We supply teaching sets to schools and clubs, and have no small car that learners can build and then program. We need a kit for a four-wheeled, car-shaped robot that follows a line on the floor.

1. Volume is 3,000 kits a year. This is a cheap product; price counts for more than finish.
2. Learners of twelve and up build it with ordinary hand tools, without soldering or glue. The drive and steering must stay visible in the finished car.
3. It drives and steers as a car does, indoors and dry, and follows black tape 19 mm wide on a pale floor.
4. Speed on the flat is between 0.25 and 0.4 m/s. It must also pull away on a table tilted by 5 degrees.
5. It takes bends of 160 mm radius, measured to the middle of the rear axle, and steers from one end to the other within 0.3 s.
6. The program must know the steering angle at power-on. Driving the steering into its end, or turning the front wheels by hand, must do no harm.
7. It runs 5 hours on a charge at an average draw of 1.5 W. Schools already own rechargeable AA cells (1.2 V, at most 14.5 x 50.5 mm); these must come out without tools.
8. It must fit a storage tray space 180 mm long, 90 mm wide and 80 mm high, whatever way the front wheels point, and weigh no more than 400 g.
9. It passes over track joints that stand 3 mm proud.
10. It withstands a hand pressing down on the body with 20 N above either axle.
11. A lead plugged into the wrong place must do no damage.

**Design reasoning**

Positions are in millimetres: x forward from the rear axle, y left from the middle, z up from the floor.

**What the brief fixes**

1. **Loads.** A tally with every screw and lead comes to about 345 g, and I size with that. A 5 degree slope needs 0.345 x 9.81 x sin 5° = 0.29 N. Rolling drag, taken as 5% of the weight, adds 0.17 N. On 31 mm tyres that is 0.46 x 15.5 = 7 mNm at the axle. The hand load is the hard case for the frame: 20 N over one axle, so 10 N on each wheel.

2. **Three cells, laid crosswise.** Three cells of 2.7 Ah hold 3.6 x 2.7 = 9.7 Wh, or 6.5 h at 1.5 W. Two would give 4.3 h and fail. Crosswise, their open holder is 57.5 wide and 48 long, and fits between side plates 62 apart. Lengthwise it would take nearly 10 mm more of the deck, which the controller also needs.

**A frame that shows its works**

3. **Clear polycarbonate plates.** A moulded body would need a large tool for 3,000 cars a year, and folded steel would hide the gears. Routed sheet needs no such tool. Laser-cut acrylic would cost less and bend less, but it is brittle: a fall from a table may crack it, and its splinters can cut. The deck, roof plate and steering plate are 3 thick; the side plates are 2. Each side plate sits on two deck tabs and is screwed to three stamped steel angles, because an M2 thread in the deck's 3 mm edge would leave only 0.5 of plastic on each side. A fourth angle holds the roof plate.

4. **Props under the deck.** The steering plate hangs 22 below the deck. With 20 N over the front axle (x = 89), it bends about the idler's pin at x = 73. That pin runs from plate to deck and props both. The moment is 20 x 16 = 320 N·mm on a net section 25 wide and 3 thick: 8.5 MPa. Even trebled at the hole's edge, that is under half of polycarbonate's yield of about 60. At the rear, a horn on the gear case bears under the deck at x = 1 to 9. Without it the load would twist the case about its two feet, 33 ahead of the axle.

**Getting 0.3 m/s from a toy motor**

5. **Four equal stages.** The size 130 motor turns at 9,000 rpm free. Three stages of 26:10 would give 0.83 m/s, far too fast. Four give 45.7:1 and 0.32 m/s free, about 0.3 m/s in use. Stall torque is 2.7 x 45.7 x 0.9⁴ = 81 mNm at the axle. A little under a third of that, 25 mNm, is the rating, against the 7 needed.

6. **Folded gear train.** Four stages in a row would put the motor 36 from the axle, and its can would run into the steering motor. Instead the cluster gears turn alternately on one pin and on the axle itself, so the motor sits 18 away. The three cluster gears are identical. At stall the axle gear's teeth carry 81 / 6.5 = 12.5 N. On 1.8 of width, module 0.5 and a form factor near 0.3, that is about 46 MPa, which acetal, yielding near 65, bears for a short stall.

**Steering that can be seen, read and abused**

7. **Open gears, not a servo.** A common servo would be simpler, but it hides its gears and doesn't report its angle. A flat size 300 motor drives 12.8:1 through open gears. A hollow potentiometer on the steering shaft reads the angle at power-on.

8. **Rack rather than crank.** A crank as long as the 9 mm knuckle arms would turn only 33 degrees, against the rack pinion's 80, and so need 2.4 times the reduction. The acetal rack is also the tie rod. It slides on two brass posts 18 apart and 15.4 behind its teeth, so it wedges only at a friction of 18 / (2 x 15.4) = 0.58. Acetal on brass has about 0.2.

9. **Torque.** A third of the motor's stall torque gives 1 x 12.8 x 0.9³ = 9 mNm at the shaft. I estimate that turning the wheels takes 6, still to be tested. At 800 degrees/s the shaft covers its 160 degrees in 0.2 s.

10. **Slip clutch and stop.** Two spring beams in the clutch wheel grip flats on its pinion and should slip at about 13 mNm (estimated range 8 to 21). The motor, limited to 0.24 A, brings 1.5 x 3.2 x 0.9 = 4.3 mNm, so normal steering doesn't slip. Nor does a wheel turned by hand, which drives the motor back (1.5 x 3.2 / 0.9 = 5.3 mNm), unless it is jerked. The rack's slots end on its guide posts before the tyres reach the steering plate. A screw in the idler backs them up; at either lock it still has 0.25 of room in its curved slot.

11. **Lock of 33 degrees.** The radius is 89 / tan 33° = 137. I allow 3 degrees for play in the fits, which leaves 154.

**Seeing the line, and plugs that can be mixed up**

12. **Four infrared pairs at 15 pitch.** The tape is 19 wide, so within their span at least one receiver is always over it. The lenses hang 7.5 above the floor.

13. **Leads.** The battery has a larger plug that fits no other header. The four-way sensor plug has a blanked way, so it doesn't fit a three-way header. The two three-way plugs share one pin order. No cable crosses a moving joint. Leads to the motors and the potentiometer drop through slots in the deck; the line sensors' ribbons arch over its nose. The driver's bridge gives 1.5 A against the drive motor's 1.2 A stall.

**Making**

- Plates: clear polycarbonate, routed with a 2 mm cutter. The deck's tabs are relieved at their roots, and their slots have round ends, to suit it. Holes that set gear centres or hold pins are reamed or drilled in a jig, since a cut edge is not a bearing.
- Gears, wheels, rack and knuckles: moulded acetal, which runs on metal without oil. The gear case, cap and cover are ABS, drafted 0.6 degrees or more on their main walls; case and cover are clear.
- Tyres: pressed natural rubber, 2.5% under the rim so that they grip.
- Rear axle, clutch pin and kingpins: turned stainless 303. Steering shaft, idler pin and guide posts: turned brass. Stub axles: headed stainless 304 with a rolled knurl.
- Boards: FR4, supplied with their parts soldered.
- Bought: motors, potentiometer, cell holder, connectors, standoffs, screws.

**Assembly and service**

1. Stretch the tyres on. The drive motor comes shut in its case and cap, since its leads and capacitor are soldered on outside the cap. Add pinion, pin, axle and gears, cover, wheels.
2. Bolt the posts and kingpins to the steering plate. Add gearbox plate, potentiometer, shaft, rack, knuckles and rack pinion, then the sensor board.
3. Lower on the steering motor with its collar and strap. Add clutch and idler, and press on the steering gear with the wheels at right lock and the stop screw 0.25 short of its slot's end: hold the wheels, and turn the idler back from that end only until the teeth first mesh.
4. Fit the gearbox, then the deck, drawing the leads up.
5. Fit controller, holder, plugs, side plates, roof plate and cells.

Cells lift out from above. Two screws free the roof plate. Four free a side plate: three beside the deck and one in the roof.

**Check against the brief**

1. Volume: suits these processes. Price: not costed. Fifteen injection moulds are a heavy outlay at 3,000 a year; this stays open until they are quoted, also with small gears sharing a mould.
2. Hand tools, no solder or glue: to be tested. Soldered joints come finished. Two lead splices would need crimping pliers, so they come ready crimped on the steering motor's leads, with the plug beyond them; at 5.1 x 4.3 it passes the deck's 13 x 7 slot. The press fits must be tried with learners. Visible works: met for the steering. The drive gears sit in a closed case that keeps grease in, and black walls would hide them. Case and cover are of clear ABS, and from behind and below nothing stands before them, so met there; the view past the wheel is to be tried.
3. Drives and steers as a car: met, by a driven rear axle and steered front wheels. Line following: to be tested. Programming: open, since the controller has no port in the model yet and needs one within reach.
4. Speed 0.3 m/s, within 0.25 to 0.4, and the slope, at 7 of the 25 mNm rated: met by calculation, to be tested.
5. Radius: 137, or 154 with play, against 160, by geometry. Both front wheels turn by the same angle and the rear axle has no differential, so tyres scrub and may widen the bend; to be tested. End to end 0.2 s, which leaves 0.1 of the 0.3 s for starting and stopping: met by calculation, to be tested, since the steering torque is an estimate.
6. Angle at power-on: met, but for about 3 degrees of play at the wheels. Abuse: to be tested. The clutch, with the motor's current limit, protects the gears when the motor runs into the stop or a wheel is turned by hand, but a wheel forced hard against a stop at the idler would load rack and gears without it. So the rack stops on its guide posts, just before the screw and with no lock lost, which spares the teeth; the posts' strength is to be tested.
7. Run time 6.5 h with 2.7 Ah cells: met by calculation; 2.0 Ah cells would fall just short. It takes 5 x 1.5 / 3.6 = 2.1 Ah, so the buyer must be asked what the schools' cells hold. Cells without tools: met, as the holder is open above and its cradles, 14.6 x 54.7, take 14.5 x 50.5.
8. Size about 162 x 81 x 79, at full lock and over the roof plate's screws, in 180 x 90 x 80: met. Mass about 345 g of 400: met.
9. Lowest screw heads at 3.6, so 0.6 above a 3 mm joint: met for clearance; the climb over a joint is to be tested.
10. Hand load: stresses in the plates are low, but polycarbonate bends further than acrylic would; to be tested, once the deck's sag towards the rear tyres, 2 below it, is worked out.
11. Wrong plugs: met for the battery, and for a swap of the two three-way plugs. The two motor plugs are alike, and a sensor plug can be pushed off-centre onto a motor's header; that neither does harm is to be tested. Swapped, the steering motor loses its 0.24 A limit and can take 0.47 x 3.6 = 1.7 W stalled, so the two motors need different plugs.

The plugs and wire loops reach a height of 72, above the roof line at 60. Left bare, they would take the knocks if the car rolls over, and a hand pressing above the rear axle would meet them first. So the side plates rise to 74 there and carry a clear roof plate above the loops, 3 thick: with 20 N in the middle of a 62 span, 37 long, polycarbonate of 2 would bend 1.8, of 3 only 0.5. The plate hampers access to the plugs, and has to come off for it. A single rear wheel held fast at stall takes all 81 mNm, and the key in its bore may give. Its strength must be worked out before release, and the key lengthened or the drive's current limited if it falls short.

design.py (build123d, millimetres) builds the pieces and their assembly, and ends with product, the parts list, where each made piece names the folder of its shop programs. Its other words: bodies: what moves as one, the first standing still; joins: how the copies of a body hold; joints: a tree, each at 0 in the pose drawn; stops: copies that meet at the end of a range; loops: pins that close a linkage; couples: gears, screws, belts and cables; rolls: how it runs on the floor; cables: drawn only; order: each copy with the way it comes from, and how far; show: about six seconds of the product at work; along: threaded on before the wire is fixed; yearly: how many are made in a year; spec: the ratings, loads, sizes and flows of such a product; drives: what moves each axis. Part 1 of 3:

FILE: design.py
"""DAGU line-following racer: a clear polycarbonate car with a rear gearbox and rack steering.

+x is forward and +y is left; the origin is on the floor under the rear axle."""

import math

from build123d import *


# ---- Wheels and track
TYRE_D, TYRE_W, TYRE_SHOULDER = 31, 8.6, 2.6
RIM_D, RIM_W, RIM_WALL, RIM_BEAD = 23.4, 9, 1.3, 0.3
HUB_D, SPOKES, SPOKE_T, WINDOW_D, WINDOW_R = 5.5, 6, 1.2, 5.2, 7
AXLE_Z = TYRE_D / 2
WHEELBASE, REAR_HALF_TRACK = 89, 30.5
PRESS, PLAY, LEAD_IN = 0.05, 0.1, 0.2  # on the diameter, of press fits and of running fits; and their chamfers
SHAFT_D, AXLE_FLAT = 2, 0.6  # flats are measured from the axis
PRESS_BORE, RUN_BORE = SHAFT_D - PRESS, SHAFT_D + PLAY
WHEEL_BORE_DEPTH, WHEEL_KEY_L = 7.7, 3.5  # the rear axle stops on the bore's floor, a stub axle on its key
AXLE_L = 2 * (REAR_HALF_TRACK - RIM_W / 2 + WHEEL_BORE_DEPTH)

# ---- Polycarbonate frame
PLATE_T, THIN_T = 3, 2
M2_CLEAR, M3_CLEAR, LOCATING = 2.2, 3.2, 0.03  # a hole that locates a pin is reamed so much over it
DECK_Z, DECK_HALF_W, DECK_NOSE_R = 33, 31, 8
DECK_TOP = DECK_Z + PLATE_T
TAIL_X, NOSE_X = -32, 125
ROOF_Z, SILL_Z, TAIL_SILL_Z = 60, 10, 16.5
SCREEN_TOP_X, SCREEN_FOOT, BONNET_CROWN, BONNET_END_Z = 53, (70.5, 43.3), (100, 41.8), 34
REAR_ARCH_R, FRONT_ARCH_R, FRONT_ARCH_Z = 20, 23.5, 12
NOSE_SLOT_X, NOSE_SLOT = 117, (42, 6)
TABS_X, TAB_L, TAB_PLAY = (-19, 109), 10, 0.2  # the deck's tabs stand in slots of the side plates
TAB_SLOT_L, CUTTER_R = 12.5, 1  # the slots' round ends clear the tabs' square corners
LEAD_SLOT_AT, LEAD_SLOT = (20, 18), (13, 7)
BRACKET_X = (-21, 52, 114.5)
BRACKET_W, BRACKET_LEG, BRACKET_HOLE, BRACKET_T, BRACKET_R = 5, 8.5, 4.8, 1.2, 0.7
BRACKET_COLLAR = 0.8  # makes the threads 2 long
ROOF_PLATE_Z, ROOF_PLATE_X, ROOF_RAMP_X, ROOF_BRACKET_X = 74, 5, 15, -17  # the side plates rise behind the cells, and carry a plate over the plugs
ROOF_PLATE_TOP = ROOF_PLATE_Z + PLATE_T
LONG_POST, LONG_POST_H = (25.5, 26), 25
MID_POST, MID_POST_H = (43, 17), 12
SHORT_POST_H = 7
STEER_PLATE_Z = DECK_Z - LONG_POST_H
GEARBOX_PLATE_Z = STEER_PLATE_Z - THIN_T
STEER_PLATE_TOP = STEER_PLATE_Z + PLATE_T
COLLAR_Z = DECK_Z - MID_POST_H - PLATE_T
COLLAR_TOP = COLLAR_Z + PLATE_T
SPACER_H = COLLAR_Z - STEER_PLATE_TOP

# ---- Gears: module 0.5, 20 degrees; of each pair the smaller gear is shifted out and the larger in
MODULE, PRESSURE_ANGLE, SHIFT, BACKLASH = 0.5, 20, 0.3, 0.1
PINION_TEETH, PINION_T, PINION_L, PINION_BORE_L, NOSE_D, VENT_D = 10, 3.5, 8.3, 7.5, 3.6, 1
WHEEL_TEETH, WHEEL_T, CLUSTER_L, THRUST_BOSS_D, THRUST_BOSS_H = 26, 1.8, 4.4, 3.6, 0.25
CLUSTER_BACK_D, TOOTH_SETBACK = 11.2, 0.4
IDLER_TEETH, STEER_TEETH, RACK_PINION_TEETH, STEER_GEAR_T = 64, 40, 14, 2
CLUTCH_TEETH = 32
GATE_R, GATE_WELL_D, GATE_WELL_H = 4.3, 2, 0.5  # a gear's gate lies in a well, clear of all that runs past it
DRAFT, BOSS_DRAFT = 0.6, 1.5

# ---- Rear gearbox: four stages of 26:10, 45.7:1 in all, on one pin and on the axle itself
STAGE = MODULE * (PINION_TEETH + WHEEL_TEETH) / 2
DRIVE_MOTOR_X = 2 * STAGE
MOTOR_D, MOTOR_FLATS, MOTOR_L, MOTOR_BOSS_D, MOTOR_BOSS_L, MOTOR_SHAFT_L = 20.1, 15.1, 25, 6.15, 1.7, 9.4  # size 130 motor (FA-130)
MOTOR_REAR_D, MOTOR_REAR_L, MOTOR_END_PLAY = 10, 2, 0.25
MOTOR_EDGE_R = 0.8  # at the closed end of its drawn can
TAG_X, TAG_Z, TAG_L, CAPACITOR_AT = 8.3, 1.5, 3.5, (-1.5, -5.6)
CASE_HALF_H, CASE_FRONT_X, CASE_CORNER, CASE_WALL = 9.1, 38.1, 3, 1.3
TAIL_R, TAIL_SLOPE, HORN_X = 4.5, 27, (1, 9)
WALL_FILLET, BOSS_FILLET = CASE_WALL / 2, 0.3  # in the gear case's inside corners
MOTOR_FACE_Y, CASE_SPLIT_Y, COVER_Y, GEAR_ROOM_FRONT_X = 10.5, -7, 21.5, 23.5
CAP_Y = MOTOR_FACE_Y - MOTOR_L - MOTOR_END_PLAY - CASE_WALL
BULKHEAD_Y = MOTOR_FACE_Y + CASE_WALL
FIRST_GEAR_Y, GEAR_GAP = 12.3, 0.2  # the gap is at each end of each gear
GEAR_STEP = (CLUSTER_L + GEAR_GAP) / 2
AXLE_GEAR_Y = FIRST_GEAR_Y + 3 * GEAR_STEP
AXLE_GEAR_ROUND_L = 1  # its bore's key begins so far in, and stops on the end of the axle's flat
THRUST_Y = REAR_HALF_TRACK - RIM_W / 2 - 0.25  # the wheels' hubs take side loads before the gears close up
JOURNAL_D, BEARING_L = 4, 3
CASE_SCREWS = [(33, 3.2), (33, -3.2)]
COVER_SCREWS = [(20.2, 5.9), (20.2, -5.9)]
PILOT_D, PILOT_DEPTH, TAPPER_CLEAR, BOSS_R = 1.9, 9, 2.4, 2.4  # the pilots narrow to 1.6
LUG_AT, LUG_W, LUG_POCKET, LUG_T, LUG_TIP_Y = (33, 24), 8.8, 5.4, 1.5, 28.5

# ---- Steering: motor pinion, slip clutch, idler and steering gear, 12.8:1 in all; rack and two knuckles
LOCK = 33
KINGPIN_Y, STUB_REACH, ARM_L = 16.5, 15.5, 9
RACK_TRAVEL = ARM_L * math.sin(math.radians(LOCK))
RACK_PINION_R = MODULE * RACK_PINION_TEETH / 2
STEER_TURN = math.degrees(RACK_TRAVEL / RACK_PINION_R)
IDLER_TURN = STEER_TURN * STEER_TEETH / IDLER_TEETH
STEER_X = 99
IDLER_X = STEER_X - MODULE * (STEER_TEETH + IDLER_TEETH) / 2
CAN_X, CAN_D, CAN_H, CAN_BOSS_D, CAN_SEAT_D, CAN_SCREW_R, CAN_SCREW_ANGLE = 53, 24.4, 12.3, 6.2, 24.8, 8, 160  # size 300 motor
COLLAR_R, COLLAR_BACK_X = 15.7, CASE_FRONT_X + 0.6
STRAP_SPACER_H, STRAP_R, STRAP_BACK_X, STRAP_SCREW = 3, 14, 39, (41.5, 10.3)
STRAP_Z = COLLAR_TOP + STRAP_SPACER_H
STRAP_TOP = STRAP_Z + THIN_T
CAN_Z = STRAP_Z - CAN_H
STEER_PINION_Z, CLUTCH_Z, STEER_GEAR_Z = STRAP_TOP + 0.2, STRAP_TOP + 0.3, 28.8
CLUTCH_HUB_D, CLUTCH_FLATS, CLUTCH_RIM_R, CLUTCH_BEAM_T, CLUTCH_PRELOAD, CLUTCH_SPOKE_W = 4.6, 4.2, 6, 0.9, 0.03, 2.1
CLUTCH_TIP_D, CLUTCH_PIN_TOP = 1.5, DECK_Z - 0.1
END_FLOAT, IDLER_SPACER_H, IDLER_HUB_D, STEER_HUB_D = 0.5, 2, 5.5, 6
STOP_R, STOP_MIDDLE = 10.5, 11.5 * 360 / IDLER_TEETH  # where the stop screw stands with the wheels straight
STOP_ANGLE = STOP_MIDDLE - IDLER_TURN
RACK_Z, RACK_T, RACK_PINION_Z, RACK_PINION_L = 13.8, 3, 13.9, 7.3
POST_D, STUD_D, STUD_L, STUD_PLAIN_L = 5.5, 3, 6, 2  # posts and kingpins stand on M3 studs, whose plain part locates them
GUIDE_AT, GUIDE_D, GUIDE_NECK_L, GUIDE_WALL = (80, 9), 3, 3.4, 1.3
IDLER_WAIST_D, IDLER_PIN_D = 4, 3
KINGPIN_D, KINGPIN_FLANGE_T, KINGPIN_RELIEF, KINGPIN_THREAD_L = 4, 0.5, (2.3, 0.9), 3.7
KNUCKLE_Z, KNUCKLE_TOP, ARM_T, ARM_W, BARREL_D = STEER_PLATE_TOP + KINGPIN_FLANGE_T + 0.1, 19.1, 1.8, 8, 7
KINGPIN_TOP = KNUCKLE_TOP + 0.1
SLEEVE_D, SLEEVE_BORE, ARM_SLEEVE_L, ACCESS_D = 4, 3.1, 7, 6.2
ARM_PIN_Z = RACK_Z - 0.2
ARM_PIN_TOP = ARM_PIN_Z + ARM_SLEEVE_L
STUB_D, STUB_HEAD_D, STUB_HEAD_L, STUB_HEAD_BORE, STUB_SEAT, STUB_PLAY = 2.3, 3.2, 1, 3.4, 4.2, 0.1
STUB_BEARING_L = STUB_REACH - RIM_W / 2 - STUB_SEAT + STUB_PLAY
STUB_L = STUB_BEARING_L + WHEEL_BORE_DEPTH - WHEEL_KEY_L
STUB_BOSS_END = STUB_REACH - RIM_W / 2 - 0.15
POT, POT_ROTOR_D, POT_PEG_Y, POT_TAG_PITCH = (11, 12, 2.5), 6, 4.5, 2.5
POT_SHAFT_D, POT_FLAT = 4, 1.5  # the 4 mm D shaft of 11 mm rotary position sensors
STEER_SHAFT_D, STEER_FLAT, STEER_SHAFT_Z, STEER_SHAFT_TOP = 3, 1.1, STEER_PLATE_Z + 0.2, DECK_TOP - 1

# ---- Turned pieces: (diameter, length) from the bottom up
STUD_Z = STEER_PLATE_TOP - STUD_L
GUIDE_STEPS = [(STUD_D, STUD_L), (POST_D, RACK_Z - 0.05 - STEER_PLATE_TOP), (GUIDE_D, GUIDE_NECK_L)]
IDLER_STEPS = [(STUD_D, STUD_L), (POST_D, SPACER_H), (IDLER_WAIST_D, STRAP_Z - COLLAR_Z), (IDLER_PIN_D, DECK_Z - IDLER_SPACER_H - STRAP_Z),
               (SHAFT_D, IDLER_SPACER_H + PLATE_T)]
KINGPIN_STEPS = [(STUD_D, STUD_L), (POST_D, KINGPIN_FLANGE_T), (KINGPIN_D, KINGPIN_TOP - STEER_PLATE_TOP - KINGPIN_FLANGE_T),
                 (STUD_D, KINGPIN_RELIEF[1] + KINGPIN_THREAD_L)]
CLUTCH_PIN_STEPS = [(SHAFT_D, CLUTCH_PIN_TOP - STRAP_Z), (CLUTCH_TIP_D, PLATE_T)]
STEER_SHAFT_STEPS = [(SHAFT_D, STEER_PLATE_TOP - STEER_SHAFT_Z), (POT_SHAFT_D, RACK_PINION_Z - STEER_PLATE_TOP), (STEER_SHAFT_D, STEER_SHAFT_TOP - RACK_PINION_Z)]

# ---- Boards, plugs and cells
BOARD_T, PITCH, PIN_HOLE = 1.6, 2.54, 1
CONTROLLER, CONTROLLER_X = (30, 60), -17
CONTROLLER_HOLES = [(x, y) for x in (-11.5, 11.5) for y in (-25.5, 25.5)]
CONTROLLER_Z = DECK_TOP + SHORT_POST_H
CONTROLLER_TOP = CONTROLLER_Z + BOARD_T
HEADER_H, PLUG_H = 2.5, 15
KEY_WALL_Y, KEY_WALL_T, KEY_WALL_H = 1.4, 1, 6.5
VH_PITCH, VH_PIN, VH_HOLE, VH_W, VH_FRONT, VH_BACK, VH_BASE_H, VH_MATED_H = 3.96, 1.14, 1.7, 7.86, 4.8, 2, 3.2, 16.5  # JST VH, for the battery alone
HEADERS = {  # middle on the controller, direction of the row, pins
    "drive": (-6.2, -28.2, 0, 2), "steering": (4.7, -28.2, 0, 2), "power": (-10.5, 16.5, 90, 2),
    "right eyes": (-10.5, -3, 0, 3), "left eyes": (8.7, 6.8, 90, 4), "angle": (8.7, 16.7, 90, 3),
}
BLANK_PIN = 2
SENSOR_POST = (107, 12.5)
NUT_H, FIBRE_T = 2.4, 0.8
SENSOR_Z = STEER_PLATE_TOP + NUT_H + FIBRE_T
SENSOR_TOP = SENSOR_Z + BOARD_T
SENSOR_OUTLINE = [(129.5, 30, 2.5), (119, 30, 1.5), (113.3, 22.5, 3), (111.3, 16.5, 1.5), (102.5, 16.5, 4), (102.5, 8.5, 2), (105, 6, 2)]
EYE_X, EYE_PITCH, EYE_PAIR, EYE_COUNT, EYE_TIP_Z = 126.5, 15, 4.8, 4, 7.5
EYES_Y = [(k - (EYE_COUNT - 1) / 2) * EYE_PITCH for k in range(EYE_COUNT)]
SOCKET_X, SOCKET_DEPTH, SOCKET_H, SOCKET_END, SOCKET_PITCH, SOCKET_HOLE = 115, 7.6, 4.8, 1.95, 2, 0.75  # JST PH, side entry
SOCKETS = {3: 8, 4: 18.5}  # pins: y of the middle. The counts differ so that the two ribbons can't be swapped
HOLDER, HOLDER_X, HOLDER_WALL = (48, 57.5, 16), 28.5, 1.4
HOLDER_POST_Y = 11.3
CELL_D, CELL_L, CELL_PITCH, CELL_Z, CRADLE_D = 14.3, 50.3, 15.4, 8.6, 14.6  # IEC R6 (AA), 14.5 x 50.5 at most
HOLDER_Z = DECK_TOP + SHORT_POST_H
HOLDER_INSIDE = HOLDER[1] / 2 - HOLDER_WALL
BUTTON_H = 0.8
SPRING_L = 2 * HOLDER_INSIDE - BUTTON_H - CELL_L
SPLICE_X, SPLICE_L, SPLICE_D, SPLICES_Y = 7, 8, 2.2, (-24, -26.8)

ON_BASE = (Align.CENTER, Align.CENTER, Align.MIN)
UNDER = (Align.CENTER, Align.CENTER, Align.MAX)


def both_sides(x, y):
    return [(x, -y), (x, y)]


def polar(r, degrees):
    return r * math.cos(math.radians(degrees)), r * math.sin(math.radians(degrees))


def about(centre, r, degrees):
    return centre[0] + polar(r, degrees)[0], centre[1] + polar(r, degrees)[1]


def centres(teeth, other_teeth):
    """The distance between two gears in mesh."""
    return MODULE * (teeth + other_teeth) / 2


def in_mesh(at, teeth, other_at, other_teeth, other_turn):
    """The turn that brings a gear's teeth between those of another."""
    toward = math.degrees(math.atan2(at[1] - other_at[1], at[0] - other_at[0]))
    return toward + 180 + ((toward - other_turn) * other_teeth - 180) % 360 / teeth


def across(y):
    """The upright plane at y: its sketch axes are x and z."""
    return Plane.XZ.offset(-y)


def facing_up(face):
    return face if face.normal_at().Z > 0 else -face


def rounded_outline(corners):
    """A face through corners (x, y, radius)."""
    with BuildSketch(mode=Mode.PRIVATE) as outline:
        with BuildLine():
            Polyline([c[:2] for c in corners], close=True)
        make_face()
        for x, y, radius in corners:
            if radius:
                fillet(outline.vertices().sort_by_distance((x, y, 0))[0], radius)
    return facing_up(outline.face())


def symmetric(half):
    """The corners of an outline from those of its left half."""
    return half + [(x, -y, r) for x, y, r in reversed(half)]


def gear_outline(teeth, shift):
    """An involute spur gear with a tooth on +x."""
    alpha, pitch_r = math.radians(PRESSURE_ANGLE), MODULE * teeth / 2
    base_r, tip_r, root_r = pitch_r * math.cos(alpha), pitch_r + MODULE * (1 + shift), pitch_r - MODULE * (1.25 - shift)
    thickness = MODULE * (math.pi / 2 + 2 * shift * math.tan(alpha)) - BACKLASH / 2

    def half_angle(r):
        roll = math.acos(min(base_r / r, 1))
        return math.degrees(thickness / 2 / pitch_r + math.tan(alpha) - alpha - math.tan(roll) + roll)

    foot_r, step = max(base_r, root_r), 360 / teeth
    flank = (foot_r, (foot_r + tip_r) / 2, tip_r)
    edges = []
    for a in (k * step for k in range(teeth)):
        for side in (-1, 1):
            edges.append(Edge.make_three_point_arc(*(polar(r, a + side * half_angle(r)) for r in flank)))
            if foot_r > root_r:
                edges.append(Edge.make_line(*(polar(r, a + side * half_angle(foot_r)) for r in (root_r, foot_r))))
        edges.append(Edge.make_three_point_arc(*(polar(tip_r, a + side * half_angle(tip_r)) for side in (-1, 0, 1))))
        edges.append(Edge.make_three_point_arc(*(polar(root_r, a + b) for b in (half_angle(foot_r), step / 2, step - half_angle(foot_r)))))
    return facing_up(Face(Wire(edges)))


def bore(d, z0, z1, lead=LEAD_IN):
    """The room of a bore along z, with a lead-in at both mouths."""
    with BuildPart(mode=Mode.PRIVATE) as room:
        with BuildSketch(Plane.XZ):
            Polygon((0, z0), (d / 2 + lead, z0), (d / 2, z0 + lead), (d / 2, z1 - lead), (d / 2 + lead, z1), (0, z1), align=None)
        revolve(axis=Axis.Z)
    return room.part


def d_bore(d, flat, z0, z1, mouths):
    """The room of a bore with a flat toward +x, and a lead-in at the heights in mouths."""
    def section(z, wider):
        with BuildSketch(Plane.XY.offset(z), mode=Mode.PRIVATE) as outline:
            Circle(d / 2 + wider)
            with Locations((flat + wider, 0)):
                Rectangle(d, 2 * d, align=(Align.MIN, Align.CENTER), mode=Mode.SUBTRACT)
        return outline.sketch

    with BuildPart(mode=Mode.PRIVATE) as room:
        extrude(section(z0, 0), z1 - z0)
        for z in mouths:
            extrude(section(z, LEAD_IN), LEAD_IN, dir=(0, 0, 1 if z == z0 else -1), taper=45)
    return room.part


def flat_on(flat, z0, z1):
    """What a flat toward +x takes off a shaft, or its key off a bore."""
    with BuildPart(mode=Mode.PRIVATE) as cut:
        with Locations((flat, 0, z0)):
            Box(POT_SHAFT_D, POT_SHAFT_D, z1 - z0, align=(Align.MIN, Align.CENTER, Align.MIN))
    return cut.part


def turned(steps):
    """A stepped pin on z = 0; its ends, and each step below the bar's size, are chamfered."""
    bar, z, outline = max(d for d, _ in steps), 0, []
    for (d, length), (below, _), (above, _) in zip(steps, [(0, 0)] + steps, steps[1:] + [(0, 0)]):
        r, chamfered = d / 2, lambda neighbour: neighbour < d and (d < bar or not neighbour)
        outline += [(r - LEAD_IN, z), (r, z + LEAD_IN)] if chamfered(below) else [(r, z)]
        z += length
        outline += [(r, z - LEAD_IN), (r - LEAD_IN, z)] if chamfered(above) else [(r, z)]
    with BuildPart(mode=Mode.PRIVATE) as pin:
        with BuildSketch(Plane.XZ):
            Polygon((0, 0), *outline, (0, z), align=None)
        revolve(axis=Axis.Z)
    return pin.part


# ======== Polycarbonate plates, each lying on z = 0 ========


def make_side_plate():
    """The car's profile; its sketch y is the height above the floor."""
    with BuildPart() as plate:
        with BuildSketch() as profile:
            with BuildLine():
                Polyline(SCREEN_FOOT, (SCREEN_TOP_X, ROOF_Z), (ROOF_RAMP_X, ROOF_Z), (ROOF_PLATE_X, ROOF_PLATE_Z), (TAIL_X, ROOF_PLATE_Z),
                         (TAIL_X, TAIL_SILL_Z), (0, TAIL_SILL_Z),
                         (0, SILL_Z), (NOSE_X, SILL_Z), (NOSE_X, BONNET_END_Z))
                ThreePointArc((NOSE_X, BONNET_END_Z), BONNET_CROWN, SCREEN_FOOT)
            make_face()
            with Locations((0, AXLE_Z)):
                Circle(REAR_ARCH_R, mode=Mode.SUBTRACT)
                Rectangle(2 * REAR_ARCH_R, AXLE_Z, align=(Align.CENTER, Align.MAX), mode=Mode.SUBTRACT)
            with Locations((WHEELBASE + 0.5, FRONT_ARCH_Z)):
                Circle(FRONT_ARCH_R, mode=Mode.SUBTRACT)
            for corner, radius in (((TAIL_X, ROOF_PLATE_Z), 2), ((ROOF_RAMP_X, ROOF_Z), 6), ((TAIL_X, TAIL_SILL_Z), 6), ((NOSE_X, SILL_Z), 6), ((NOSE_X, BONNET_END_Z), 5),
                                   (SCREEN_FOOT, 3), ((SCREEN_TOP_X, ROOF_Z), 1), ((-REAR_ARCH_R, TAIL_SILL_Z), 1), ((REAR_ARCH_R, SILL_Z), 1),
                                   ((WHEELBASE - FRONT_ARCH_R, SILL_Z), 1), ((WHEELBASE + FRONT_ARCH_R, SILL_Z), 1)):
                fillet(profile.vertices().sort_by_distance((*corner, 0))[0], radius)
            with Locations([(x, DECK_Z - BRACKET_HOLE) for x in BRACKET_X] + [(ROOF_BRACKET_X, ROOF_PLATE_Z - BRACKET_HOLE)]):
                Circle(M2_CLEAR / 2, mode=Mode.SUBTRACT)
            with Locations([(x, DECK_Z + PLATE_T / 2) for x in TABS_X]):
                SlotOverall(TAB_SLOT_L, PLATE_T + TAB_PLAY, mode=Mode.SUBTRACT)
        extrude(amount=THIN_T)
    return plate.part


BRACKET_SCREWS = [p for x in BRACKET_X for p in both_sides(x, DECK_HALF_W - BRACKET_HOLE)]
ROOF_SCREWS = both_sides(ROOF_BRACKET_X, DECK_HALF_W - BRACKET_HOLE)
TAB_ROOTS = [p for x in TABS_X for end in (-1, 1) for p in both_sides(x + end * (TAB_L / 2 + CUTTER_R - 0.1), DECK_HALF_W)]
CONTROLLER_POSTS = [(CONTROLLER_X + x, y) for x, y in CONTROLLER_HOLES]
HOLDER_HOLES = both_sides(-CELL_PITCH, HOLDER_POST_Y) + both_sides(CELL_PITCH, HOLDER_POST_Y)
HOLDER_POSTS = [(HOLDER_X + x, y) for x, y in HOLDER_HOLES]
CAN_AT, IDLER_AT, STEER_AT, KINGPINS = (CAN_X, 0), (IDLER_X, 0), (STEER_X, 0), both_sides(WHEELBASE, KINGPIN_Y)
CAN_TO_CLUTCH, IDLER_TO_CLUTCH = centres(PINION_TEETH, CLUTCH_TEETH), centres(PINION_TEETH, IDLER_TEETH)
CLUTCH_ANGLE = math.degrees(math.acos((CAN_TO_CLUTCH**2 + (IDLER_X - CAN_X) ** 2 - IDLER_TO_CLUTCH**2) / (2 * CAN_TO_CLUTCH * (IDLER_X - CAN_X))))
CLUTCH_AT = about(CAN_AT, CAN_TO_CLUTCH, CLUTCH_ANGLE)
CAN_HOLES = [polar(CAN_SCREW_R, CAN_SCREW_ANGLE + half_turn) for half_turn in (0, 180)]
CAN_SCREWS, STRAP_SCREWS = [(CAN_X + x, y) for x, y in CAN_HOLES], both_sides(*STRAP_SCREW)
ARM_PINS = [about(kingpin, ARM_L, -LOCK) for kingpin in KINGPINS]


def make_deck():
    with BuildPart() as deck:
        extrude(rounded_outline(symmetric([(NOSE_X, DECK_HALF_W, DECK_NOSE_R), (TAIL_X, DECK_HALF_W, 1)])), PLATE_T)
        with Locations([(x, 0) for x in TABS_X]):
            Box(TAB_L, 2 * (DECK_HALF_W + THIN_T), PLATE_T, align=ON_BASE)
        with BuildSketch():
            with Locations(BRACKET_SCREWS + CONTROLLER_POSTS + HOLDER_POSTS):
                Circle(M2_CLEAR / 2)
            with Locations(both_sides(*LONG_POST) + both_sides(*MID_POST)):
                Circle(M3_CLEAR / 2)
            with Locations(IDLER_AT):  # reamed: the idler's pin dowels the deck to the steering plate
                Circle((SHAFT_D + LOCATING) / 2)
            with Locations(STEER_AT):  # reamed: the steering gear's hub runs in it
                Circle((STEER_HUB_D + PLAY) / 2)
            with Locations(CLUTCH_AT):  # drilled for the clutch pin's tip
                Circle((CLUTCH_TIP_D + PLAY / 2) / 2)
            with Locations(CAN_AT):  # clears the motor pinion's nose
                Circle(NOSE_D / 2 + 0.7)
            with Locations((NOSE_SLOT_X, 0)):
                SlotOverall(*NOSE_SLOT, rotation=90)
            with Locations(both_sides(*LEAD_SLOT_AT)):
                SlotOverall(*LEAD_SLOT)
            with Locations(TAB_ROOTS):  # the router's cutter leaves no sharp corner beside a tab
                Circle(CUTTER_R)
        extrude(amount=PLATE_T, mode=Mode.SUBTRACT)
    return deck.part


def make_roof_plate():
    """Lies on the side plates' upper edges, and keeps hands and knocks off the plugs"""
    with BuildPart() as roof:
        extrude(rounded_outline(symmetric([(ROOF_PLATE_X, DECK_HALF_W + THIN_T, 2), (TAIL_X, DECK_HALF_W + THIN_T, 2)])), PLATE_T)
        with BuildSketch():
            with Locations(ROOF_SCREWS):
                Circle(M2_CLEAR / 2)
        extrude(amount=PLATE_T, mode=Mode.SUBTRACT)
    return roof.part


def make_gearbox_plate():
    """A U that carries the gearbox by its two lugs."""
    half = [(47.5, 19, 3), (39, 29.6, 3), (22, 29.6, 2), (22, 23.6, 1), (24.5, 22.3, 1), (24.5, 16.4, 1), (CASE_FRONT_X + 0.6, 16.4, 1.5)]
    with BuildPart() as plate:
        extrude(rounded_outline(symmetric(half)), THIN_T)
        with BuildSketch():
            with Locations(both_sides(*LONG_POST) + both_sides(*MID_POST) + both_sides(*LUG_AT)):
                Circle(M3_CLEAR / 2)
        extrude(amount=THIN_T, mode=Mode.SUBTRACT)
    return plate.part


def make_steering_plate():
    half = [(121, 23, 2), (118.5, 23, 1), (111.5, 17, 3), (95, 17, 2), (92, 21, 3), (86, 21, 3), (81, 14, 4), (67, 14, 8), (58, 19, 16),
            (47, 21.3, 6), (39, 21.3, 3.5)]
    with BuildPart() as plate:
        extrude(rounded_outline(symmetric(half)), PLATE_T)
        with BuildSketch():
            with Locations(both_sides(*MID_POST) + both_sides(*SENSOR_POST)):
                Circle(M3_CLEAR / 2)
            with Locations(KINGPINS + both_sides(*GUIDE_AT) + [IDLER_AT]):  # reamed for the studs
                Circle((STUD_D + LOCATING) / 2)
            with Locations(both_sides(STEER_X, POT_PEG_Y) + [STEER_AT]):  # reamed for the potentiometer's pegs and the shaft's foot
                Circle(RUN_BORE / 2)
            with Locations(CAN_AT):  # clears the motor's rear bearing
                Circle(CAN_BOSS_D / 2 + 0.5)
            with Locations(both_sides(*ARM_PINS[1])):  # the inner arm's screw and its key pass here, at either lock
                Circle(ACCESS_D / 2)
        extrude(amount=PLATE_T, mode=Mode.SUBTRACT)
    return plate.part


def make_motor_strap():
    """The steering motor hangs from it by its face screws. It sets the centres of motor, clutch and idler, and limits the idler's turn"""
    with BuildPart() as strap:
        with BuildSketch() as outline:
            with Locations((STRAP_BACK_X, 0)):
                Rectangle(IDLER_X + STRAP_R - STRAP_BACK_X, 2 * STRAP_R, align=(Align.MIN, Align.CENTER))
            fillet(outline.vertices().group_by(Axis.X)[-1], STRAP_R - 1)
            chamfer(outline.vertices().group_by(Axis.X)[0], 1)
            with Locations(both_sides(*MID_POST)):  # clear of the standoffs
                Circle(3.7, mode=Mode.SUBTRACT)
            with Locations(CAN_AT):  # the next three holes are reamed
                Circle((CAN_BOSS_D + PLAY) / 2, mode=Mode.SUBTRACT)
            with Locations(CLUTCH_AT):
                Circle((SHAFT_D + LOCATING) / 2, mode=Mode.SUBTRACT)
            with Locations(IDLER_AT):
                Circle((IDLER_PIN_D + LOCATING) / 2, mode=Mode.SUBTRACT)
            with Locations(STRAP_SCREWS + CAN_SCREWS):
                Circle(M2_CLEAR / 2, mode=Mode.SUBTRACT)
            with BuildLine(mode=Mode.PRIVATE) as swing:  # the stop screw's way; the rack meets its posts just before the screw meets the ends
                CenterArc(IDLER_AT, STOP_R, STOP_ANGLE, 2 * IDLER_TURN)
            SlotArc(swing.edge(), 2.5, mode=Mode.SUBTRACT)
        extrude(amount=THIN_T)
    return strap.part


def make_motor_collar():
    """Surrounds the steering motor and carries its strap; in front it lies on the idler's pin, and keeps the rack on its posts."""
    ear_x, ear_y = MID_POST
    with BuildPart() as collar:
        with BuildSketch() as outline:
            with Locations(CAN_AT, IDLER_AT):
                Circle(COLLAR_R)
            with Locations((ear_x, 0)):
                Rectangle(COLLAR_R, 2 * COLLAR_R, align=(Align.MAX, Align.CENTER), mode=Mode.SUBTRACT)
                SlotCenterToCenter(2 * ear_y, 2 * (ear_x - COLLAR_BACK_X), rotation=90)
            fillet([v for v in outline.vertices() if v.X > ear_x and 4 < abs(v.Y) < COLLAR_R], 1.5)
            with Locations(CAN_AT):
                Circle(CAN_SEAT_D / 2, mode=Mode.SUBTRACT)
            with Locations(both_sides(*MID_POST)):
                Circle(M3_CLEAR / 2, mode=Mode.SUBTRACT)
            with Locations(STRAP_SCREWS):
                Circle(M2_CLEAR / 2, mode=Mode.SUBTRACT)
            with Locations(IDLER_AT):
                Circle(IDLER_WAIST_D / 2 + PLAY, mode=Mode.SUBTRACT)
        extrude(amount=PLATE_T)
    return collar.part


def make_bracket():
    """An angle with a collar tapped M2 in each leg; its outer corner lies on the x axis, the legs along +y and +z."""
    with BuildPart() as bracket:
        with BuildSketch(Plane.YZ) as section:
            Polygon((0, 0), (BRACKET_LEG, 0), (BRACKET_LEG, BRACKET_T), (BRACKET_T, BRACKET_T), (BRACKET_T, BRACKET_LEG), (0, BRACKET_LEG), align=None)
            fillet(section.vertices().sort_by_distance((BRACKET_T, BRACKET_T, 0))[0], BRACKET_R)
            fillet(section.vertices().sort_by_distance((0, 0, 0))[0], BRACKET_R + BRACKET_T)
        extrude(amount=BRACKET_W / 2, both=True)
        with Locations((0, BRACKET_HOLE, 0), Location((0, 0, BRACKET_HOLE), (-90, 0, 0))):
            Cylinder(1 + BRACKET_T / 2, BRACKET_T + BRACKET_COLLAR, align=ON_BASE)
            Cylinder(1, BRACKET_T + BRACKET_COLLAR, align=ON_BASE, mode=Mode.SUBTRACT)
    return bracket.part


# ======== Wheels: the axle along z, the outer face toward +z ========


def make_wheel():
    r, w, lean = RIM_D / 2, RIM_W / 2, 0.08
    web_in, web_out, bore_end = -1.6, -0.4, WHEEL_BORE_DEPTH - RIM_W / 2
    with BuildPart() as wheel:
        with BuildSketch(Plane.XZ) as section:
            Polygon((0, bore_end), (PRESS_BORE / 2, bore_end), (PRESS_BORE / 2, 0.3 - w), (PRESS_BORE / 2 + 0.3, -w), (HUB_D / 2 - lean, -w),
                    (HUB_D / 2, web_in), (r - RIM_WALL, web_in), (r - RIM_WALL + lean, -w), (r - lean, -w), (r, -1), (r + RIM_BEAD, -0.6),
                    (r + RIM_BEAD, 0.6), (r, 1), (r - lean, w), (r - RIM_WALL + lean, w), (r - RIM_WALL, web_out), (HUB_D / 2 + lean, web_out),
                    (HUB_D / 2, w), (0, w), align=None)
            fillet(section.vertices().sort_by_distance((HUB_D / 2, w, 0))[0], 0.7)
            fillet([v for v in section.vertices() if v.Y > w - 0.01 and v.X > WINDOW_R], 0.4)
        revolve(axis=Axis.Z)
        with Locations((AXLE_FLAT - PRESS / 2, 0, bore_end)):  # the key
            Box(SHAFT_D / 2, SHAFT_D, WHEEL_KEY_L, align=(Align.MIN, Align.CENTER, Align.MAX))
        with BuildSketch(Plane.XY.offset(web_out)):
            with PolarLocations((HUB_D / 2 + r - RIM_WALL) / 2, SPOKES):
                Rectangle(r - RIM_WALL - HUB_D / 2 + 0.9, SPOKE_T)
        extrude(amount=w - 0.7 - web_out, taper=1)
        with PolarLocations(WINDOW_R, SPOKES, start_angle=180 / SPOKES):
            Cylinder(WINDOW_D / 2, RIM_W, mode=Mode.SUBTRACT)
    return wheel.part


def make_tyre():
    seat, w, crown = RIM_D / 2 - 0.3, TYRE_W / 2, TYRE_D / 2  # the bore is 2.5% under the rim, and grips it
    with BuildPart() as tyre:
        with BuildSketch(Plane.XZ) as section:
            with BuildLine():
                Polyline((crown - 1.1, w), (seat, w), (seat, 1), (seat + RIM_BEAD, 0.6), (seat + RIM_BEAD, -0.6), (seat, -1), (seat, -w), (crown - 1.1, -w))
                ThreePointArc((crown - 1.1, -w), (crown, 0), (crown - 1.1, w))
            make_face()
            fillet([v for v in section.vertices() if v.X > crown - 1.2], TYRE_SHOULDER)
        revolve(axis=Axis.Z)
    return tyre.part


def plain_shaft(length):
    return turned([(SHAFT_D, length)])


AXLE_FLATS = [(0, WHEEL_KEY_L + 0.7), (AXLE_L / 2 + AXLE_GEAR_Y + AXLE_GEAR_ROUND_L, AXLE_L)]


def make_rear_axle():
    """Plain where it runs; one flat drives the right wheel, the other the axle gear and the left wheel"""
    with BuildPart() as axle:
        add(plain_shaft(AXLE_L))
        for start, end in AXLE_FLATS:
            add(flat_on(AXLE_FLAT, start, end), mode=Mode.SUBTRACT)
    return axle.part


STUB_CONE_L = 0.3


def make_stub_axle():
    """Turns in the knuckle behind its head. The wheel is pressed on the knurled tip, which is thin enough to pass the bearing"""
    with BuildPart() as stub:
        Cylinder(SHAFT_D / 2, STUB_L, align=ON_BASE)
        chamfer(stub.edges().sort_by(Axis.Z)[-1], LEAD_IN)
        Cylinder(STUB_D / 2, STUB_BEARING_L, align=ON_BASE)
        with Locations((0, 0, STUB_BEARING_L)):
            Cone(STUB_D / 2, SHAFT_D / 2, STUB_CONE_L, align=ON_BASE)
        Cylinder(STUB_HEAD_D / 2, STUB_HEAD_L, align=UNDER)
        fillet(stub.edges().sort_by(Axis.Z)[0], 0.3)
    return stub.part


# ======== Rear gearbox: the case pieces have their origin in the middle of the axle ========


def motor_room(y, inset=0.0, front_x=CASE_FRONT_X):
    """The case's section at y round the motor: square at the front, sloping to a narrow tail about the axle."""
    half_h, tail_r = CASE_HALF_H - inset, TAIL_R - inset
    x, z = polar(tail_r, 90 + TAIL_SLOPE)
    shoulder = x + (half_h - z) / math.tan(math.radians(TAIL_SLOPE))
    with BuildSketch(across(y), mode=Mode.PRIVATE) as outline:
        with BuildLine():
            Polyline((x, -z), (shoulder, -half_h), (front_x - inset, -half_h), (front_x - inset, half_h), (shoulder, half_h), (x, z))
            ThreePointArc((x, z), (-tail_r, 0), (x, -z))
        make_face()
        fillet(outline.vertices().group_by(Axis.X)[1], 6 - inset)
        fillet(outline.vertices().group_by(Axis.X)[-1], CASE_CORNER - inset)
    return outline.sketch


def gear_room(y, inset):
    """The case's section at y round the gears: round about the axle, square at the front."""
    half_h = CASE_HALF_H - inset
    with BuildSketch(across(y), mode=Mode.PRIVATE) as outline:
        Circle(half_h)
        Rectangle(GEAR_ROOM_FRONT_X - inset, 2 * half_h, align=(Align.MIN, Align.CENTER))
        fillet(outline.vertices().group_by(Axis.X)[-1], max(CASE_CORNER - inset, 1))
    return outline.sketch


def drawn_in(y):
    """What the draft comes to between the cap's joint and y."""
    return abs(y - CASE_SPLIT_Y) * math.tan(math.radians(DRAFT))


def lug(root_y, side):
    """A foot with an open slot for its screw; its two gussets keep the nut from turning."""
    x, seat, tip = LUG_AT[0], STEER_PLATE_Z - AXLE_Z, side * LUG_TIP_Y

    def channel(y, lean, rim):
        w, gap, top = LUG_W / 2 - lean, LUG_POCKET / 2 + lean, seat + LUG_T + (LUG_AT[1] - abs(y)) * math.tan(math.radians(DRAFT))
        with BuildSketch(across(y), mode=Mode.PRIVATE) as section:
            Polygon((x - w, seat), (x + w, seat), (x + w, top + rim), (x + gap, top + rim), (x + gap, top),
                    (x - gap, top), (x - gap, top + rim), (x - w, top + rim), align=None)
        return section.sketch

    with BuildPart(mode=Mode.PRIVATE) as foot:
        loft([channel(root_y, 0, 3.5), channel(tip, 0.2, 0.5)], ruled=True)
        with BuildSketch(Plane.XY.offset(seat)):
            SlotCenterPoint((x, tip), (x, side * LUG_AT[1]), M3_CLEAR)
        extrude(amount=2 * LUG_T, mode=Mode.SUBTRACT)
    return foot.part


def rooted(wall, floor, radius):
    """What stands of a wall on a floor across y, with a fillet round its root as far as that floor reaches."""
    y = floor.center().Y
    rising = Vector(0, 1 if wall.center().Y > y else -1, 0)
    with BuildPart(mode=Mode.PRIVATE) as standing_wall:
        add(wall)
        with BuildSketch(across(y)):
            Circle(2 * CASE_FRONT_X)
        extrude(amount=CASE_WALL, dir=-rising)
        fillet(standing_wall.faces().filter_by(Axis.Y).sort_by(SortBy.AREA)[-2].inner_wires().edges(), radius)
        extrude(floor, wall.bounding_box().size.Y + 1, dir=rising, mode=Mode.INTERSECT)
    return standing_wall.part


def motor_pocket():
    """The room of the motor, round the two bosses of the cap's screws."""
    with BuildPart(mode=Mode.PRIVATE) as pocket:
        extrude(motor_room(CASE_SPLIT_Y, CASE_WALL), MOTOR_FACE_Y - CASE_SPLIT_Y, dir=(0, 1, 0), taper=DRAFT)
        with BuildSketch(across(MOTOR_FACE_Y)):
            with Locations(CASE_SCREWS):
                Circle(BOSS_R + 0.2)
        extrude(amount=MOTOR_FACE_Y - CASE_SPLIT_Y, dir=(0, -1, 0), taper=1, mode=Mode.SUBTRACT)
        fillet(pocket.faces().sort_by(Axis.Y)[-1].outer_wire().edges(), WALL_FILLET)
        fillet(pocket.faces().sort_by(Axis.Y)[-1].inner_wires().edges(), BOSS_FILLET)
    return pocket.part


def gear_pocket():
    """The room of the gears; the bosses of the cover's screws blend into its front corners, 0.7 clear of the motor's pinion."""
    with BuildPart(mode=Mode.PRIVATE) as pocket:
        with BuildSketch(across(COVER_Y)) as mouth:
            add(across(COVER_Y).to_local_coords(gear_room(COVER_Y, drawn_in(COVER_Y) + CASE_WALL)))
            with Locations(COVER_SCREWS):
                Circle(BOSS_R - 0.1, mode=Mode.SUBTRACT)
            fillet([v for v in mouth.vertices() if v.X > STAGE], WALL_FILLET + 0.2)
        extrude(amount=COVER_Y - BULKHEAD_Y, dir=(0, -1, 0), taper=DRAFT)
        fillet(pocket.faces().sort_by(Axis.Y)[0].edges(), WALL_FILLET)
    return pocket.part


def make_gear_case():
    """The motor's pocket on one side of a bulkhead, the gears' room on the other"""
    to_left, to_right = (0, 1, 0), (0, -1, 0)
    with BuildPart() as case:
        bulkhead = motor_room(MOTOR_FACE_Y, -drawn_in(MOTOR_FACE_Y))
        motor_walls = extrude(bulkhead, MOTOR_FACE_Y - CASE_SPLIT_Y, dir=to_right, taper=DRAFT, mode=Mode.PRIVATE)
        gear_walls = extrude(gear_room(COVER_Y, drawn_in(COVER_Y)), COVER_Y - MOTOR_FACE_Y, dir=to_right, taper=-1, mode=Mode.PRIVATE)
        extrude(bulkhead, CASE_WALL, dir=to_left)
        with BuildSketch(across(MOTOR_FACE_Y)):  # the deck bears on this horn, so that the car's weight doesn't twist the lugs
            Polygon((HORN_X[0] - 4, TAIL_R), (HORN_X[1] + 8, TAIL_R), (HORN_X[1], DECK_Z - AXLE_Z), (HORN_X[0], DECK_Z - AXLE_Z), align=None)
        extrude(amount=CASE_WALL, dir=to_left)
        gear_side = case.faces().sort_by(Axis.Y)[-1]
        add(gear_walls)
        add(rooted(motor_walls, case.faces().sort_by(Axis.Y)[0], WALL_FILLET))
        add(rooted(split(gear_walls, across(BULKHEAD_Y), Keep.BOTTOM, mode=Mode.PRIVATE), gear_side, WALL_FILLET))
        add(rooted(lug(BULKHEAD_Y, 1), gear_side, WALL_FILLET))
        add([motor_pocket(), gear_pocket()], mode=Mode.SUBTRACT)
        # the screws' pilots
        for y, places, way in ((CASE_SPLIT_Y, CASE_SCREWS, to_left), (COVER_Y, COVER_SCREWS, to_right)):
            with BuildSketch(across(y)):
                with Locations(places):
                    Circle(PILOT_D / 2)
            extrude(amount=PILOT_DEPTH, dir=way, taper=1, mode=Mode.SUBTRACT)
        with BuildSketch(across(BULKHEAD_Y)):  # the long bosses are cored from behind
            with Locations(CASE_SCREWS):
                Circle(1.4)
        extrude(amount=8.5, dir=to_right, taper=BOSS_DRAFT, mode=Mode.SUBTRACT)
        # thrust pads behind the first gear on the pin and on the axle
        with BuildSketch(across(BULKHEAD_Y)):
            with Locations((STAGE, 0)):
                Circle(2.2)
        extrude(amount=FIRST_GEAR_Y - GEAR_GAP - BULKHEAD_Y, dir=to_left)
        with BuildSketch(across(BULKHEAD_Y)):
            Circle(2.5)
            Rectangle(5, 5, align=(Align.MIN, Align.CENTER), mode=Mode.SUBTRACT)
        extrude(amount=FIRST_GEAR_Y + GEAR_STEP - GEAR_GAP - BULKHEAD_Y, dir=to_left, taper=BOSS_DRAFT)
        with BuildSketch(across(MOTOR_FACE_Y)):
            Circle(RUN_BORE / 2)
            with Locations((STAGE, 0)):
                Circle(SHAFT_D / 2)
            with Locations((DRIVE_MOTOR_X, 0)):
                Circle((MOTOR_BOSS_D + PLAY) / 2)
        extrude(amount=5, dir=to_left, mode=Mode.SUBTRACT)
        with BuildSketch(across(MOTOR_FACE_Y)):  # leads the motor's boss in
            with Locations((DRIVE_MOTOR_X, 0)):
                Circle((MOTOR_BOSS_D + PLAY) / 2 + 0.3)
        extrude(amount=0.3, dir=to_left, taper=45, mode=Mode.SUBTRACT)
    return case.part


def make_motor_cap():
    to_left, to_right = (0, 1, 0), (0, -1, 0)
    floor_y = CAP_Y + CASE_WALL
    with BuildPart() as cap:
        extrude(motor_room(CASE_SPLIT_Y), CASE_SPLIT_Y - CAP_Y, dir=to_right, taper=DRAFT)
        fillet(cap.faces().sort_by(Axis.Y)[0].edges(), 1.5)
        add(lug(floor_y, -1))
        with BuildSketch(across(CAP_Y)):  # the axle's bearing tube
            Circle(2.7)
        extrude(amount=THRUST_Y + CAP_Y, dir=to_right, taper=BOSS_DRAFT)
        extrude(motor_room(CASE_SPLIT_Y, CASE_WALL, CASE_SCREWS[0][0] - BOSS_R), CASE_SPLIT_Y - floor_y, dir=to_right, taper=DRAFT, mode=Mode.SUBTRACT)
        with BuildSketch(across(CAP_Y)):  # the screws' wells
            with Locations(CASE_SCREWS):
                Circle(BOSS_R)
        extrude(amount=CASE_SPLIT_Y - CAP_Y - 1.5, dir=to_left, taper=BOSS_DRAFT, mode=Mode.SUBTRACT)
        with BuildSketch(across(CASE_SPLIT_Y)):  # a tongue locates the cap in the case
            Circle(TAIL_R - CASE_WALL - 0.05)
            Circle(TAIL_R - CASE_WALL - 1.05, mode=Mode.SUBTRACT)
            with Locations((-0.5, 0)):
                Rectangle(20, 20, align=(Align.MIN, Align.CENTER), mode=Mode.SUBTRACT)
        extrude(amount=2, dir=to_left, taper=3)
        with BuildSketch(across(floor_y)):
            Circle(TAIL_R - 0.5)
            Circle(TAIL_R - CASE_WALL - 1.15, mode=Mode.SUBTRACT)
            Rectangle(20, 20, align=(Align.MIN, Align.CENTER), mode=Mode.SUBTRACT)
        extrude(amount=CASE_SPLIT_Y - floor_y, dir=to_left, taper=DRAFT)
        with BuildSketch(across(CASE_SPLIT_Y)):
            Circle(RUN_BORE / 2)
            with Locations(CASE_SCREWS):
                Circle(TAPPER_CLEAR / 2)
        extrude(amount=THRUST_Y, dir=to_right, mode=Mode.SUBTRACT)
        with BuildSketch(across(floor_y)):  # relieved, so that only the tube's outer end bears
            Circle(1.5)
        extrude(amount=THRUST_Y + floor_y - BEARING_L, dir=to_right, taper=BOSS_DRAFT, mode=Mode.SUBTRACT)
        with BuildSketch(across(floor_y)):
            with Locations((DRIVE_MOTOR_X, 0)):
                Circle(MOTOR_REAR_D / 2 + PLAY)
            with Locations((DRIVE_MOTOR_X - TAG_X, TAG_Z), (DRIVE_MOTOR_X + TAG_X, TAG_Z)):
                SlotOverall(3.4, 1.6, rotation=90)
        extrude(amount=CASE_WALL, dir=to_right, mode=Mode.SUBTRACT)
    return cap.part


def make_gear_cover():
    """Bears the axle gear's journal and the end of the gear pin"""
    to_left = (0, 1, 0)
    with BuildPart() as cover:
        extrude(gear_room(COVER_Y, drawn_in(COVER_Y)), CASE_WALL, dir=to_left, taper=2)
        for x, d, end_y in ((0, JOURNAL_D + 2.6, THRUST_Y), (STAGE, SHAFT_D + 2.6, COVER_Y + 2.5)):
            with BuildSketch(across(COVER_Y)):
                with Locations((x, 0)):
                    Circle(d / 2)
            extrude(amount=end_y - COVER_Y, dir=to_left, taper=1)
        with BuildSketch(across(COVER_Y)):
            Circle(JOURNAL_D / 2 + 0.08)
            with Locations(COVER_SCREWS):
                Circle(TAPPER_CLEAR / 2)
        extrude(amount=5, dir=to_left, mode=Mode.SUBTRACT)
        with BuildSketch(across(COVER_Y)):
            with Locations((STAGE, 0)):
                Circle(SHAFT_D / 2 + 0.02)
        extrude(amount=1.4, dir=to_left, mode=Mode.SUBTRACT)
    return cover.part


def make_motor_pinion():
    """Pressed on the knurled shaft of either motor until the shaft stops in its nose"""
    with BuildPart() as pinion:
        extrude(gear_outline(PINION_TEETH, SHIFT), PINION_T)
        with BuildSketch(Plane.XY.offset(PINION_T)):
            Circle(NOSE_D / 2 + 0.05)
        extrude(amount=PINION_L - PINION_T, taper=DRAFT)
        Cylinder(PRESS_BORE / 2, PINION_BORE_L, align=ON_BASE, mode=Mode.SUBTRACT)
        Cone(PRESS_BORE / 2 + LEAD_IN, PRESS_BORE / 2, LEAD_IN, align=ON_BASE, mode=Mode.SUBTRACT)
        Cylinder(VENT_D / 2, PINION_L, align=ON_BASE, mode=Mode.SUBTRACT)
    return pinion.part


def gear_wheel():
    """A 26-tooth wheel with a flat back, and the gate's well in it"""
    with BuildPart(mode=Mode.PRIVATE) as wheel:
        extrude(gear_outline(WHEEL_TEETH, -SHIFT), WHEEL_T)
        with Locations((GATE_R, 0)):
            Cylinder(GATE_WELL_D / 2, GATE_WELL_H, align=ON_BASE, mode=Mode.SUBTRACT)
    return wheel.part


def make_cluster_gear():
    """Only the boss at its pinion's tip touches the next gear, or the cover"""
    with BuildPart() as gear:
        add(gear_wheel())
        with BuildSketch():  # the teeth stand off its back, and so pass over the drive motor's boss
            Circle(STAGE)
            Circle(CLUSTER_BACK_D / 2, mode=Mode.SUBTRACT)
        extrude(amount=TOOTH_SETBACK, mode=Mode.SUBTRACT)
        extrude(Plane.XY.offset(WHEEL_T) * gear_outline(PINION_TEETH, SHIFT), CLUSTER_L - THRUST_BOSS_H - WHEEL_T)
        Cylinder(THRUST_BOSS_D / 2, CLUSTER_L, align=ON_BASE)
        add(bore(RUN_BORE, 0, CLUSTER_L, 0.1), mode=Mode.SUBTRACT)
    return gear.part


AXLE_GEAR_L = THRUST_Y - 0.3 - AXLE_GEAR_Y


def make_axle_gear():
    """Keyed to the axle's flat; its hub is the axle's left journal"""
    with BuildPart() as gear:
        add(gear_wheel())
        Cylinder(JOURNAL_D / 2, AXLE_GEAR_L, align=ON_BASE)
        chamfer(gear.edges().sort_by(Axis.Z)[-1], LEAD_IN)
        Cylinder(PRESS_BORE / 2, AXLE_GEAR_ROUND_L, align=ON_BASE, mode=Mode.SUBTRACT)
        Cone(PRESS_BORE / 2 + LEAD_IN, PRESS_BORE / 2, LEAD_IN, align=ON_BASE, mode=Mode.SUBTRACT)
        add(d_bore(PRESS_BORE, AXLE_FLAT - PRESS / 2, AXLE_GEAR_ROUND_L, AXLE_GEAR_L, mouths=[]), mode=Mode.SUBTRACT)
    return gear.part


# ======== Steering ========

IDLER_HUB_L = STEER_GEAR_Z - STRAP_TOP - 0.1
CLUTCH_HUB_L = CLUTCH_Z - STRAP_TOP - 0.1
CLUTCH_PINION_L = DECK_Z - END_FLOAT - CLUTCH_Z
STEER_HUB_L = DECK_TOP - STEER_GEAR_Z

def make_clutch_wheel():
    """Two spring beams grip the flats of the clutch pinion's hub, and two spokes centre it.

    It slips at about 13 mNm: three times what the motor gives it, a third of what the teeth bear
    """
    beam_y = CLUTCH_FLATS / 2 - CLUTCH_PRELOAD + CLUTCH_BEAM_T / 2
    with BuildPart() as wheel:
        extrude(gear_outline(CLUTCH_TEETH, -SHIFT), STEER_GEAR_T)
        with BuildSketch() as windows:
            Circle(CLUTCH_RIM_R)
            Rectangle(2 * CLUTCH_RIM_R + 1, CLUTCH_SPOKE_W, mode=Mode.SUBTRACT)
            Circle(CLUTCH_HUB_D / 2 + PLAY / 2)
            with Locations(both_sides(0, beam_y)):
                Rectangle(2 * CLUTCH_RIM_R, CLUTCH_BEAM_T, mode=Mode.SUBTRACT)
            fillet([v for v in windows.vertices() if math.hypot(v.X, v.Y) > CLUTCH_RIM_R - 0.01], 0.4)
        extrude(amount=STEER_GEAR_T, mode=Mode.SUBTRACT)
        with BuildSketch(Plane.XY.offset(STEER_GEAR_T)):  # the spokes are sunk, and one of them takes the gate
            Circle(CLUTCH_RIM_R)
            Rectangle(2 * CLUTCH_RIM_R, CLUTCH_FLATS - 1, mode=Mode.INTERSECT)
        extrude(amount=-GATE_WELL_H, mode=Mode.SUBTRACT)
    return wheel.part


def make_clutch_pinion():
    """The clutch wheel is pushed up its two-flatted hub as far as the teeth"""
    with BuildPart() as pinion:
        with BuildSketch() as hub:
            Circle(CLUTCH_HUB_D / 2)
            Rectangle(2 * CLUTCH_HUB_D, CLUTCH_FLATS, mode=Mode.INTERSECT)
        extrude(amount=STEER_GEAR_T)
        extrude(hub.sketch, -CLUTCH_HUB_L, taper=45)
        extrude(Plane.XY.offset(STEER_GEAR_T) * gear_outline(PINION_TEETH, SHIFT), CLUTCH_PINION_L - STEER_GEAR_T)
        add(bore(RUN_BORE, -CLUTCH_HUB_L, CLUTCH_PINION_L), mode=Mode.SUBTRACT)
    return pinion.part


def make_clutch_pin():
    """Stands on the motor's can, in the strap; its tip is in the deck"""
    return turned(CLUTCH_PIN_STEPS)


def make_idler_gear():
    with BuildPart() as gear:
        extrude(gear_outline(IDLER_TEETH, -SHIFT), STEER_GEAR_T)
        with BuildSketch():  # the hub stands on the motor strap
            Circle(IDLER_HUB_D / 2)
        extrude(amount=-IDLER_HUB_L, taper=1)
        add(bore(IDLER_PIN_D + PLAY, -IDLER_HUB_L, STEER_GEAR_T), mode=Mode.SUBTRACT)
        with Locations((STOP_R, 0)):
            Cylinder(RUN_BORE / 2, STEER_GEAR_T, align=ON_BASE, mode=Mode.SUBTRACT)
    return gear.part


def make_idler_pin():
    """A post from the steering plate to the deck; collar, strap and spacer each lie on one of its steps"""
    return turned(IDLER_STEPS)


def make_steering_gear():
    """Keyed to the shaft's flat, and pressed on until the shaft stops in its hub. The hub runs in the deck."""
    seat_l = STEER_SHAFT_TOP - STEER_GEAR_Z
    with BuildPart() as gear:
        extrude(gear_outline(STEER_TEETH, SHIFT), STEER_GEAR_T)
        Cylinder(STEER_HUB_D / 2, STEER_HUB_L, align=ON_BASE)
        chamfer(gear.edges().sort_by(Axis.Z)[-1], 0.4)
        Cylinder(STEER_HUB_D / 2 + 0.5, DECK_Z - END_FLOAT - STEER_GEAR_Z, align=ON_BASE)
        add(d_bore(STEER_SHAFT_D - PRESS, STEER_FLAT - PRESS / 2, 0, seat_l, mouths=[0]), mode=Mode.SUBTRACT)
        Cylinder(SHAFT_D / 2, STEER_HUB_L, align=ON_BASE, mode=Mode.SUBTRACT)
    return gear.part


def make_rack_pinion():
    """Keyed to the shaft's flat, and pressed down to its shoulder"""
    with BuildPart() as pinion:
        extrude(gear_outline(RACK_PINION_TEETH, SHIFT), RACK_PINION_L)
        add(d_bore(STEER_SHAFT_D - PRESS, STEER_FLAT - PRESS / 2, 0, RACK_PINION_L, mouths=[0]), mode=Mode.SUBTRACT)
    return pinion.part


STEER_SHAFT_FLATS = [(POT_FLAT, STEER_PLATE_TOP - STEER_SHAFT_Z, RACK_PINION_Z - STEER_SHAFT_Z),
                     (STEER_FLAT, RACK_PINION_Z - STEER_SHAFT_Z, STEER_SHAFT_TOP - STEER_SHAFT_Z)]


def make_steering_shaft():
    """Its flats keep potentiometer, rack pinion and steering gear in phase; its round foot runs in the steering plate"""
    with BuildPart() as shaft:
        add(turned(STEER_SHAFT_STEPS))
        for flat, start, end in STEER_SHAFT_FLATS:
            add(flat_on(flat, start, end), mode=Mode.SUBTRACT)
    return shaft.part
